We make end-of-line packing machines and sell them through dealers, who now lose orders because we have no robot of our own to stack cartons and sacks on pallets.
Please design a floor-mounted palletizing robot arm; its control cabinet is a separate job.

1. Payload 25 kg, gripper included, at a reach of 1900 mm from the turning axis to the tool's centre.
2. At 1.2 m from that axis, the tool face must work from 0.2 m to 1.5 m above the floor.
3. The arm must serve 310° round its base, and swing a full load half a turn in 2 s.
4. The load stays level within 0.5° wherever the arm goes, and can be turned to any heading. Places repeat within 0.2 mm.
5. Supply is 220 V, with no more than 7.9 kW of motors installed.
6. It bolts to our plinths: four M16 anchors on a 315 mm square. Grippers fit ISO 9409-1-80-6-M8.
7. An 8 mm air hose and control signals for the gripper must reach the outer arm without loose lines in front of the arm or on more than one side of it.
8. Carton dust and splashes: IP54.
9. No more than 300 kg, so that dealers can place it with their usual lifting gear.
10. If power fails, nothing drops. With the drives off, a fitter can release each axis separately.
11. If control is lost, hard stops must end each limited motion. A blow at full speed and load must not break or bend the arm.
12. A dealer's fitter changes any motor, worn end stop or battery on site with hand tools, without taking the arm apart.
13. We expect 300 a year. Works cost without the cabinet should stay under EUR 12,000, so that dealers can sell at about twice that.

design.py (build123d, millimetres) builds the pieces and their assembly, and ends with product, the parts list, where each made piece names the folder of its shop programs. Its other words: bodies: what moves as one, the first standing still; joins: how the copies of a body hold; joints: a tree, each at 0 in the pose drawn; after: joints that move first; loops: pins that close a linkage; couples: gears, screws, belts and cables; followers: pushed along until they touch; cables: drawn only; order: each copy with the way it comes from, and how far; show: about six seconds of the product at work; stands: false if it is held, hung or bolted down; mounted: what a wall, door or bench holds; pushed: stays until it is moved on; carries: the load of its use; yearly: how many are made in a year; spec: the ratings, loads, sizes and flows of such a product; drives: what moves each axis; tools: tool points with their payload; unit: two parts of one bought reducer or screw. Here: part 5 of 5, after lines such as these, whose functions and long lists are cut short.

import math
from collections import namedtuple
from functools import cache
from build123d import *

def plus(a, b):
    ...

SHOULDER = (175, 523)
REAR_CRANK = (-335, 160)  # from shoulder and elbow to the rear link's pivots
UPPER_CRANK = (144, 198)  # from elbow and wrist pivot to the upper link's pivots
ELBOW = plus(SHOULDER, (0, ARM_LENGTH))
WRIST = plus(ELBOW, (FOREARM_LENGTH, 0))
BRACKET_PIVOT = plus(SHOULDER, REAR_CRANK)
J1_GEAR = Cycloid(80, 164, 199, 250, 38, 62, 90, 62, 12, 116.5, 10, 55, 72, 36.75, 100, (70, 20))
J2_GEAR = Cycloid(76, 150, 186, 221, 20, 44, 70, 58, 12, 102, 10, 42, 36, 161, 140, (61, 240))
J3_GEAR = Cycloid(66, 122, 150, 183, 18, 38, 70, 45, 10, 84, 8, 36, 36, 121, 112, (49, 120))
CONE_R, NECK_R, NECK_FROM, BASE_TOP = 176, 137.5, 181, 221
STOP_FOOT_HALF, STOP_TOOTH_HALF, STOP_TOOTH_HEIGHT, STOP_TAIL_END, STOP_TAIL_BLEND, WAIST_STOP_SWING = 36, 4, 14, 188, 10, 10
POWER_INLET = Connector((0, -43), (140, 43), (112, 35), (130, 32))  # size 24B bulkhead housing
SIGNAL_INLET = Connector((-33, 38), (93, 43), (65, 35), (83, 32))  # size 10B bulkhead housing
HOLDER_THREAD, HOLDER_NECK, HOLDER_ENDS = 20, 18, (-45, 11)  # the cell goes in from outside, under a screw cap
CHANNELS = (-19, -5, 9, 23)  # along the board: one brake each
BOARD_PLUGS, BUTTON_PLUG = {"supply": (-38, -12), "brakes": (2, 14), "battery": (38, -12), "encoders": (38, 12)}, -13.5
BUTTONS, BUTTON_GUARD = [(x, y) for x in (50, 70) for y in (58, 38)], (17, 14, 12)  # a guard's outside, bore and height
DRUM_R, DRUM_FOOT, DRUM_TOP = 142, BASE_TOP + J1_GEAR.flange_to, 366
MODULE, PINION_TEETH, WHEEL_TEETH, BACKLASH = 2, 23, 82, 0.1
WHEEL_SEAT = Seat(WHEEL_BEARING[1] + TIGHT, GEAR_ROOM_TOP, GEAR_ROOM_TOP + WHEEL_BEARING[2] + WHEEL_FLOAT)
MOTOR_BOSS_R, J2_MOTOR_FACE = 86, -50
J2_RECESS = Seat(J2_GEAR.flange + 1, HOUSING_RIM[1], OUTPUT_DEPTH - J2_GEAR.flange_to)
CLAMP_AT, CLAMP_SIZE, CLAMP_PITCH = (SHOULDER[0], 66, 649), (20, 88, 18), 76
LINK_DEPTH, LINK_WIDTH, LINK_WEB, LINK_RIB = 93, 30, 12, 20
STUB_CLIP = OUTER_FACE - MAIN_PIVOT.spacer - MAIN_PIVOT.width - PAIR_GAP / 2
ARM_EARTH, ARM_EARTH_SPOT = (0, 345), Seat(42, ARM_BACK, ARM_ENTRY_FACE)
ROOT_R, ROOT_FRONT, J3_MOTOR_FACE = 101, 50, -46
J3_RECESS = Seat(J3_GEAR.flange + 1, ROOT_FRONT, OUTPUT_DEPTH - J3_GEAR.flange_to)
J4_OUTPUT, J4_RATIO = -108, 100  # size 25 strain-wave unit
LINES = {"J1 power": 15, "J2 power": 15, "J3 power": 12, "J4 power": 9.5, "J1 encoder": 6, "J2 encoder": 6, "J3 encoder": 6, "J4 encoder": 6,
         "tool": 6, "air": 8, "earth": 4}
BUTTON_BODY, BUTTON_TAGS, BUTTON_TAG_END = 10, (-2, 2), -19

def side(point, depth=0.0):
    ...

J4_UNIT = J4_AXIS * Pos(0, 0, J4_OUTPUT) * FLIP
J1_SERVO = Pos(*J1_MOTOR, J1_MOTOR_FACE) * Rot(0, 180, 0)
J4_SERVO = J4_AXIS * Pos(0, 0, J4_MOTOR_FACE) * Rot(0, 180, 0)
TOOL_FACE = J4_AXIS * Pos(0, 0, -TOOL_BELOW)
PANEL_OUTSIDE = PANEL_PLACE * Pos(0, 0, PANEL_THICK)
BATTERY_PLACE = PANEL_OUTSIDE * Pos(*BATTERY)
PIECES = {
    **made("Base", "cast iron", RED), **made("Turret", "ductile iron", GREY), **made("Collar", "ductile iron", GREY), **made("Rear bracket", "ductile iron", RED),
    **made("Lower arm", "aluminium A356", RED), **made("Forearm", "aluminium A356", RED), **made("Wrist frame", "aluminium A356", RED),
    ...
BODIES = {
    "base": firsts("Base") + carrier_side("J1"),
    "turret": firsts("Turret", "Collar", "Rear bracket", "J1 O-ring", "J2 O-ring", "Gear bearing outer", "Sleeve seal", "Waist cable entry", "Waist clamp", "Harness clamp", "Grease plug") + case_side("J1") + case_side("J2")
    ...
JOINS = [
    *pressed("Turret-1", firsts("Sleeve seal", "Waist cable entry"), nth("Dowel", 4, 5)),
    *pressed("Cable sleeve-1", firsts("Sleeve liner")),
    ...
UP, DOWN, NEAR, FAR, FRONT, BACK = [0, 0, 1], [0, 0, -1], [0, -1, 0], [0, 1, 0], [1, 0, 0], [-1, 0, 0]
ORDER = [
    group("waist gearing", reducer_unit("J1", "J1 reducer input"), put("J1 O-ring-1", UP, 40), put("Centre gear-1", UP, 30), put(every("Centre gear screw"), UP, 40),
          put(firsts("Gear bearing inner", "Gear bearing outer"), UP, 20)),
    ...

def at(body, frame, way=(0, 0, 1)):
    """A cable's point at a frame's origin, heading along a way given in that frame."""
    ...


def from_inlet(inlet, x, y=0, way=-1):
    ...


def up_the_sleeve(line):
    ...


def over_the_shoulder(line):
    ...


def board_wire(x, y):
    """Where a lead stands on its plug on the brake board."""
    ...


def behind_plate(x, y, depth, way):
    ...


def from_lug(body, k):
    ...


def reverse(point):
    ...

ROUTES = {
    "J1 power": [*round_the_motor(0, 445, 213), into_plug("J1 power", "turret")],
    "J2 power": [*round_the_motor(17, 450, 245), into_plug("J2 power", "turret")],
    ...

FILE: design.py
CABLES = [
    *[{"d": LINES[line], "finish": "black rubber", "through": up_the_sleeve(line) + route} for line, route in ROUTES.items()],
    {"d": 4, "finish": "red rubber", "through": [board_wire(*BOARD_PLUGS["supply"]), from_inlet(POWER_INLET, -48, 8, 1)]},
    {"d": 5, "finish": "grey rubber", "through": [board_wire(*BOARD_PLUGS["brakes"]), behind_plate(-34, -34, 52, (-0.4, -1, 0)), from_inlet(POWER_INLET, -42, -8, 1)]},
    {"d": 3, "finish": "red rubber", "through": [board_wire(*BOARD_PLUGS["battery"]), behind_plate(38, 14, 60, (1, 0, 0)), at("base", BATTERY_PLACE * Pos(0, 0, HOLDER_ENDS[0]))]},
    {"d": 3, "finish": "grey rubber", "through": [board_wire(*BOARD_PLUGS["encoders"]), behind_plate(0, 15, 50, (-0.3, 1, 0)), from_inlet(SIGNAL_INLET, 24, 8, 1)]},
    *[{"d": 1.5, "finish": "black rubber", "through": [board_wire(x + tag * 0.6, BUTTON_PLUG), behind_plate(22, button[1] / 2 + tag, 36 + button[0] / 10, (1, 0.5, 0)),
                                                         at("base", PANEL_OUTSIDE * Pos(button[0] + tag, button[1], BUTTON_TAG_END))]}
      for x, button in zip(CHANNELS, BUTTONS) for tag in BUTTON_TAGS],
    {"d": LINES["earth"], "finish": "green rubber", "through": [from_lug("base", 0), behind_plate(27, 24, 18, (0, -0.2, -1)), behind_plate(29, -8, 46, (0.3, -1, 0)), from_inlet(POWER_INLET, 46, 8, 1)]},
    {"d": LINES["earth"], "finish": "green rubber", "through": [from_inlet(POWER_INLET, 52, -8), behind_plate(66, 0, 70, (0, 1, -0.3)), behind_plate(30, 45, 140, (-1, 0, 0)),
                                                                behind_plate(10, 62, 85, (0.3, 0, 1)), behind_plate(81, 72, 110, (0, 0.2, -1)), reverse(from_lug("base", 3))]},
    {"d": LINES["earth"], "finish": "green rubber", "through": [from_lug("turret", 1), ["turret", [CLAMP_AT[0] - 72, 42, 628], [0, -0.5, 1]], ["turret", [CLAMP_AT[0] - 52, 30, 656], [1, 0, 0.2]],
                                                                *over_the_shoulder("earth")[3:],
                                                                ["lower arm", [SHOULDER[0] - 38, -36, SHOULDER[1] + ARM_EARTH[1] + 35], [-0.1, -0.3, -1]], reverse(from_lug("lower arm", 2))]},
]


def hinge(name, on, moves, point, depth, span=None):
    return {"name": name, "type": "hinge", "on": on, "moves": moves, "at": [point[0], -depth, point[1]], "axis": NEAR, **({"range": span} if span else {})}


def spindle(name, on, moves, point, span=None):
    return {"name": name, "type": "hinge", "on": on, "moves": moves, "at": list(point), "axis": UP, **({"range": span} if span else {})}


product = {
    "name": "Four-axis palletizing robot, 25 kg, 1900 mm",
    "yearly": 300,
    "pieces": PIECES,
    "bodies": BODIES,
    "joins": JOINS,
    # The controller also keeps J2 + J3 between -110 and 40, where the upper link's lever is 59 or more; the elbow plate's buffer lies just past 40
    # Buffers lie just past both ends of J1 and J2 and past J3's lower one. The robot works behind a fence
    "joints": [
        spindle("J1", "base", "turret", (0, 0, DRUM_FOOT), [-175, 175]),
        {**hinge("J2", "turret", "lower arm", SHOULDER, J2_RECESS.floor, [-95, 48]), "after": {"J3": -10}},
        {**hinge("J3", "lower arm", "forearm", ELBOW, J3_RECESS.floor, [-75, 50]), "after": {"J2": -10}},
        spindle("waist stop", "base", "waist stop", (0, 0, BASE_TOP), [-WAIST_STOP_SWING, WAIST_STOP_SWING]),
        hinge("plate pivot", "lower arm", "elbow plate", ELBOW, STUB_CLIP),
        hinge("rear link pivot", "turret", "rear link", BRACKET_PIVOT, LINK_DEPTH),
        hinge("upper link pivot", "elbow plate", "upper link", plus(ELBOW, UPPER_CRANK), LINK_DEPTH),
        hinge("wrist pivot", "forearm", "wrist", WRIST, 0),
        spindle("J4", "wrist", "flange", J4_UNIT.position, [-360, 360]),
        spindle("J1 input", "turret", "J1 input", (0, 0, WHEEL_SEAT.mouth)),
        spindle("J1 rotor", "turret", "J1 rotor", J1_SERVO.position),
        hinge("J2 rotor", "turret", "J2 rotor", SHOULDER, J2_MOTOR_FACE),
        hinge("J3 rotor", "forearm", "J3 rotor", ELBOW, J3_MOTOR_FACE),
        spindle("J4 rotor", "wrist", "J4 rotor", J4_SERVO.position),
    ],
    "loops": [{"between": ["rear link", "elbow plate"], "at": list(side(plus(ELBOW, REAR_CRANK), LINK_DEPTH).position), "axis": NEAR},
              {"between": ["upper link", "wrist"], "at": list(side(plus(WRIST, UPPER_CRANK), LINK_DEPTH).position), "axis": NEAR}],
    "followers": [{"joint": "waist stop", "between": ["Waist stop-1", "Collar-1"], "pushed": True}],
    "couples": [
        {"follows": "J1 input", "drive": "J1", "ratio": -J1_GEAR.ratio, "between": ["J1 reducer input-1", "J1 reducer carrier-1"], "unit": True},
        {"follows": "J1 rotor", "drive": "J1 input", "ratio": -WHEEL_TEETH / PINION_TEETH, "between": ["Pinion-1", "Centre gear-1"]},
        {"follows": "J2 rotor", "drive": "J2", "ratio": J2_GEAR.ratio, "between": ["J2 reducer input-1", "J2 reducer carrier-1"], "unit": True},
        {"follows": "J3 rotor", "drive": "J3", "ratio": -J3_GEAR.ratio, "between": ["J3 reducer input-1", "J3 reducer carrier-1"], "unit": True},
        {"follows": "J4 rotor", "drive": "J4", "ratio": -J4_RATIO, "between": ["Wave generator-1", "Flexspline-1"], "unit": True},
    ],
    # Each rating is the lesser of the reducer's and of motor torque x ratio x 0.8
    # With 25 kg at full reach and full speed in 0.4 s, J1, J2 and J3 are asked for 1090, 1640 and 580 N m
    "drives": [
        {"joint": "J1", "by": ["Main motor stator-1", "Main motor rotor-1"], "rated": 980, "peak": 2450, "speed": 130, "brake": True},
        {"joint": "J2", "by": ["Main motor stator-2", "Main motor rotor-2"], "rated": 1225, "peak": 3060, "speed": 107, "brake": True},
        {"joint": "J3", "by": ["Elbow motor stator-1", "Elbow motor rotor-1"], "rated": 460, "peak": 1380, "speed": 135, "brake": True},
        {"joint": "J4", "by": ["Wrist motor stator-1", "Wrist motor rotor-1"], "rated": 67, "peak": 157, "speed": 175, "brake": True},
    ],
    "tools": [{"on": "Tool flange-1", "at": list(TOOL_FACE.position), "payload_kg": 25}],
    "carries": [{"on": ["Tool flange-1"], "newtons": 245}],
    "cables": CABLES,
    "order": ORDER,
    "show": [
        {"move": {"J1": -70, "J2": -42, "J3": 2, "J4": 70}, "seconds": 1.2},
        {"move": {"J1": -70, "J2": -15, "J3": 8}, "seconds": 0.7},
        {"move": {"J1": 110, "J2": -25, "J3": 15, "J4": -110}, "seconds": 1.7},
        {"move": {"J2": -72, "J3": 22}, "seconds": 0.9},
        {"move": {"J2": 5, "J3": -30}, "seconds": 0.9},
        {"move": {"J1": 0, "J2": 0, "J3": 0, "J4": 0}, "seconds": 1.1},
    ],
    "stands": False,
    "mounted": ["Base-1"],
    "spec": {"grams": 262200, "volts": 220, "watts": 7900, "ip": 54, "mates": [["Tool flange-1", "PCD 80"], ["Base-1", "holes 315"]]},
}
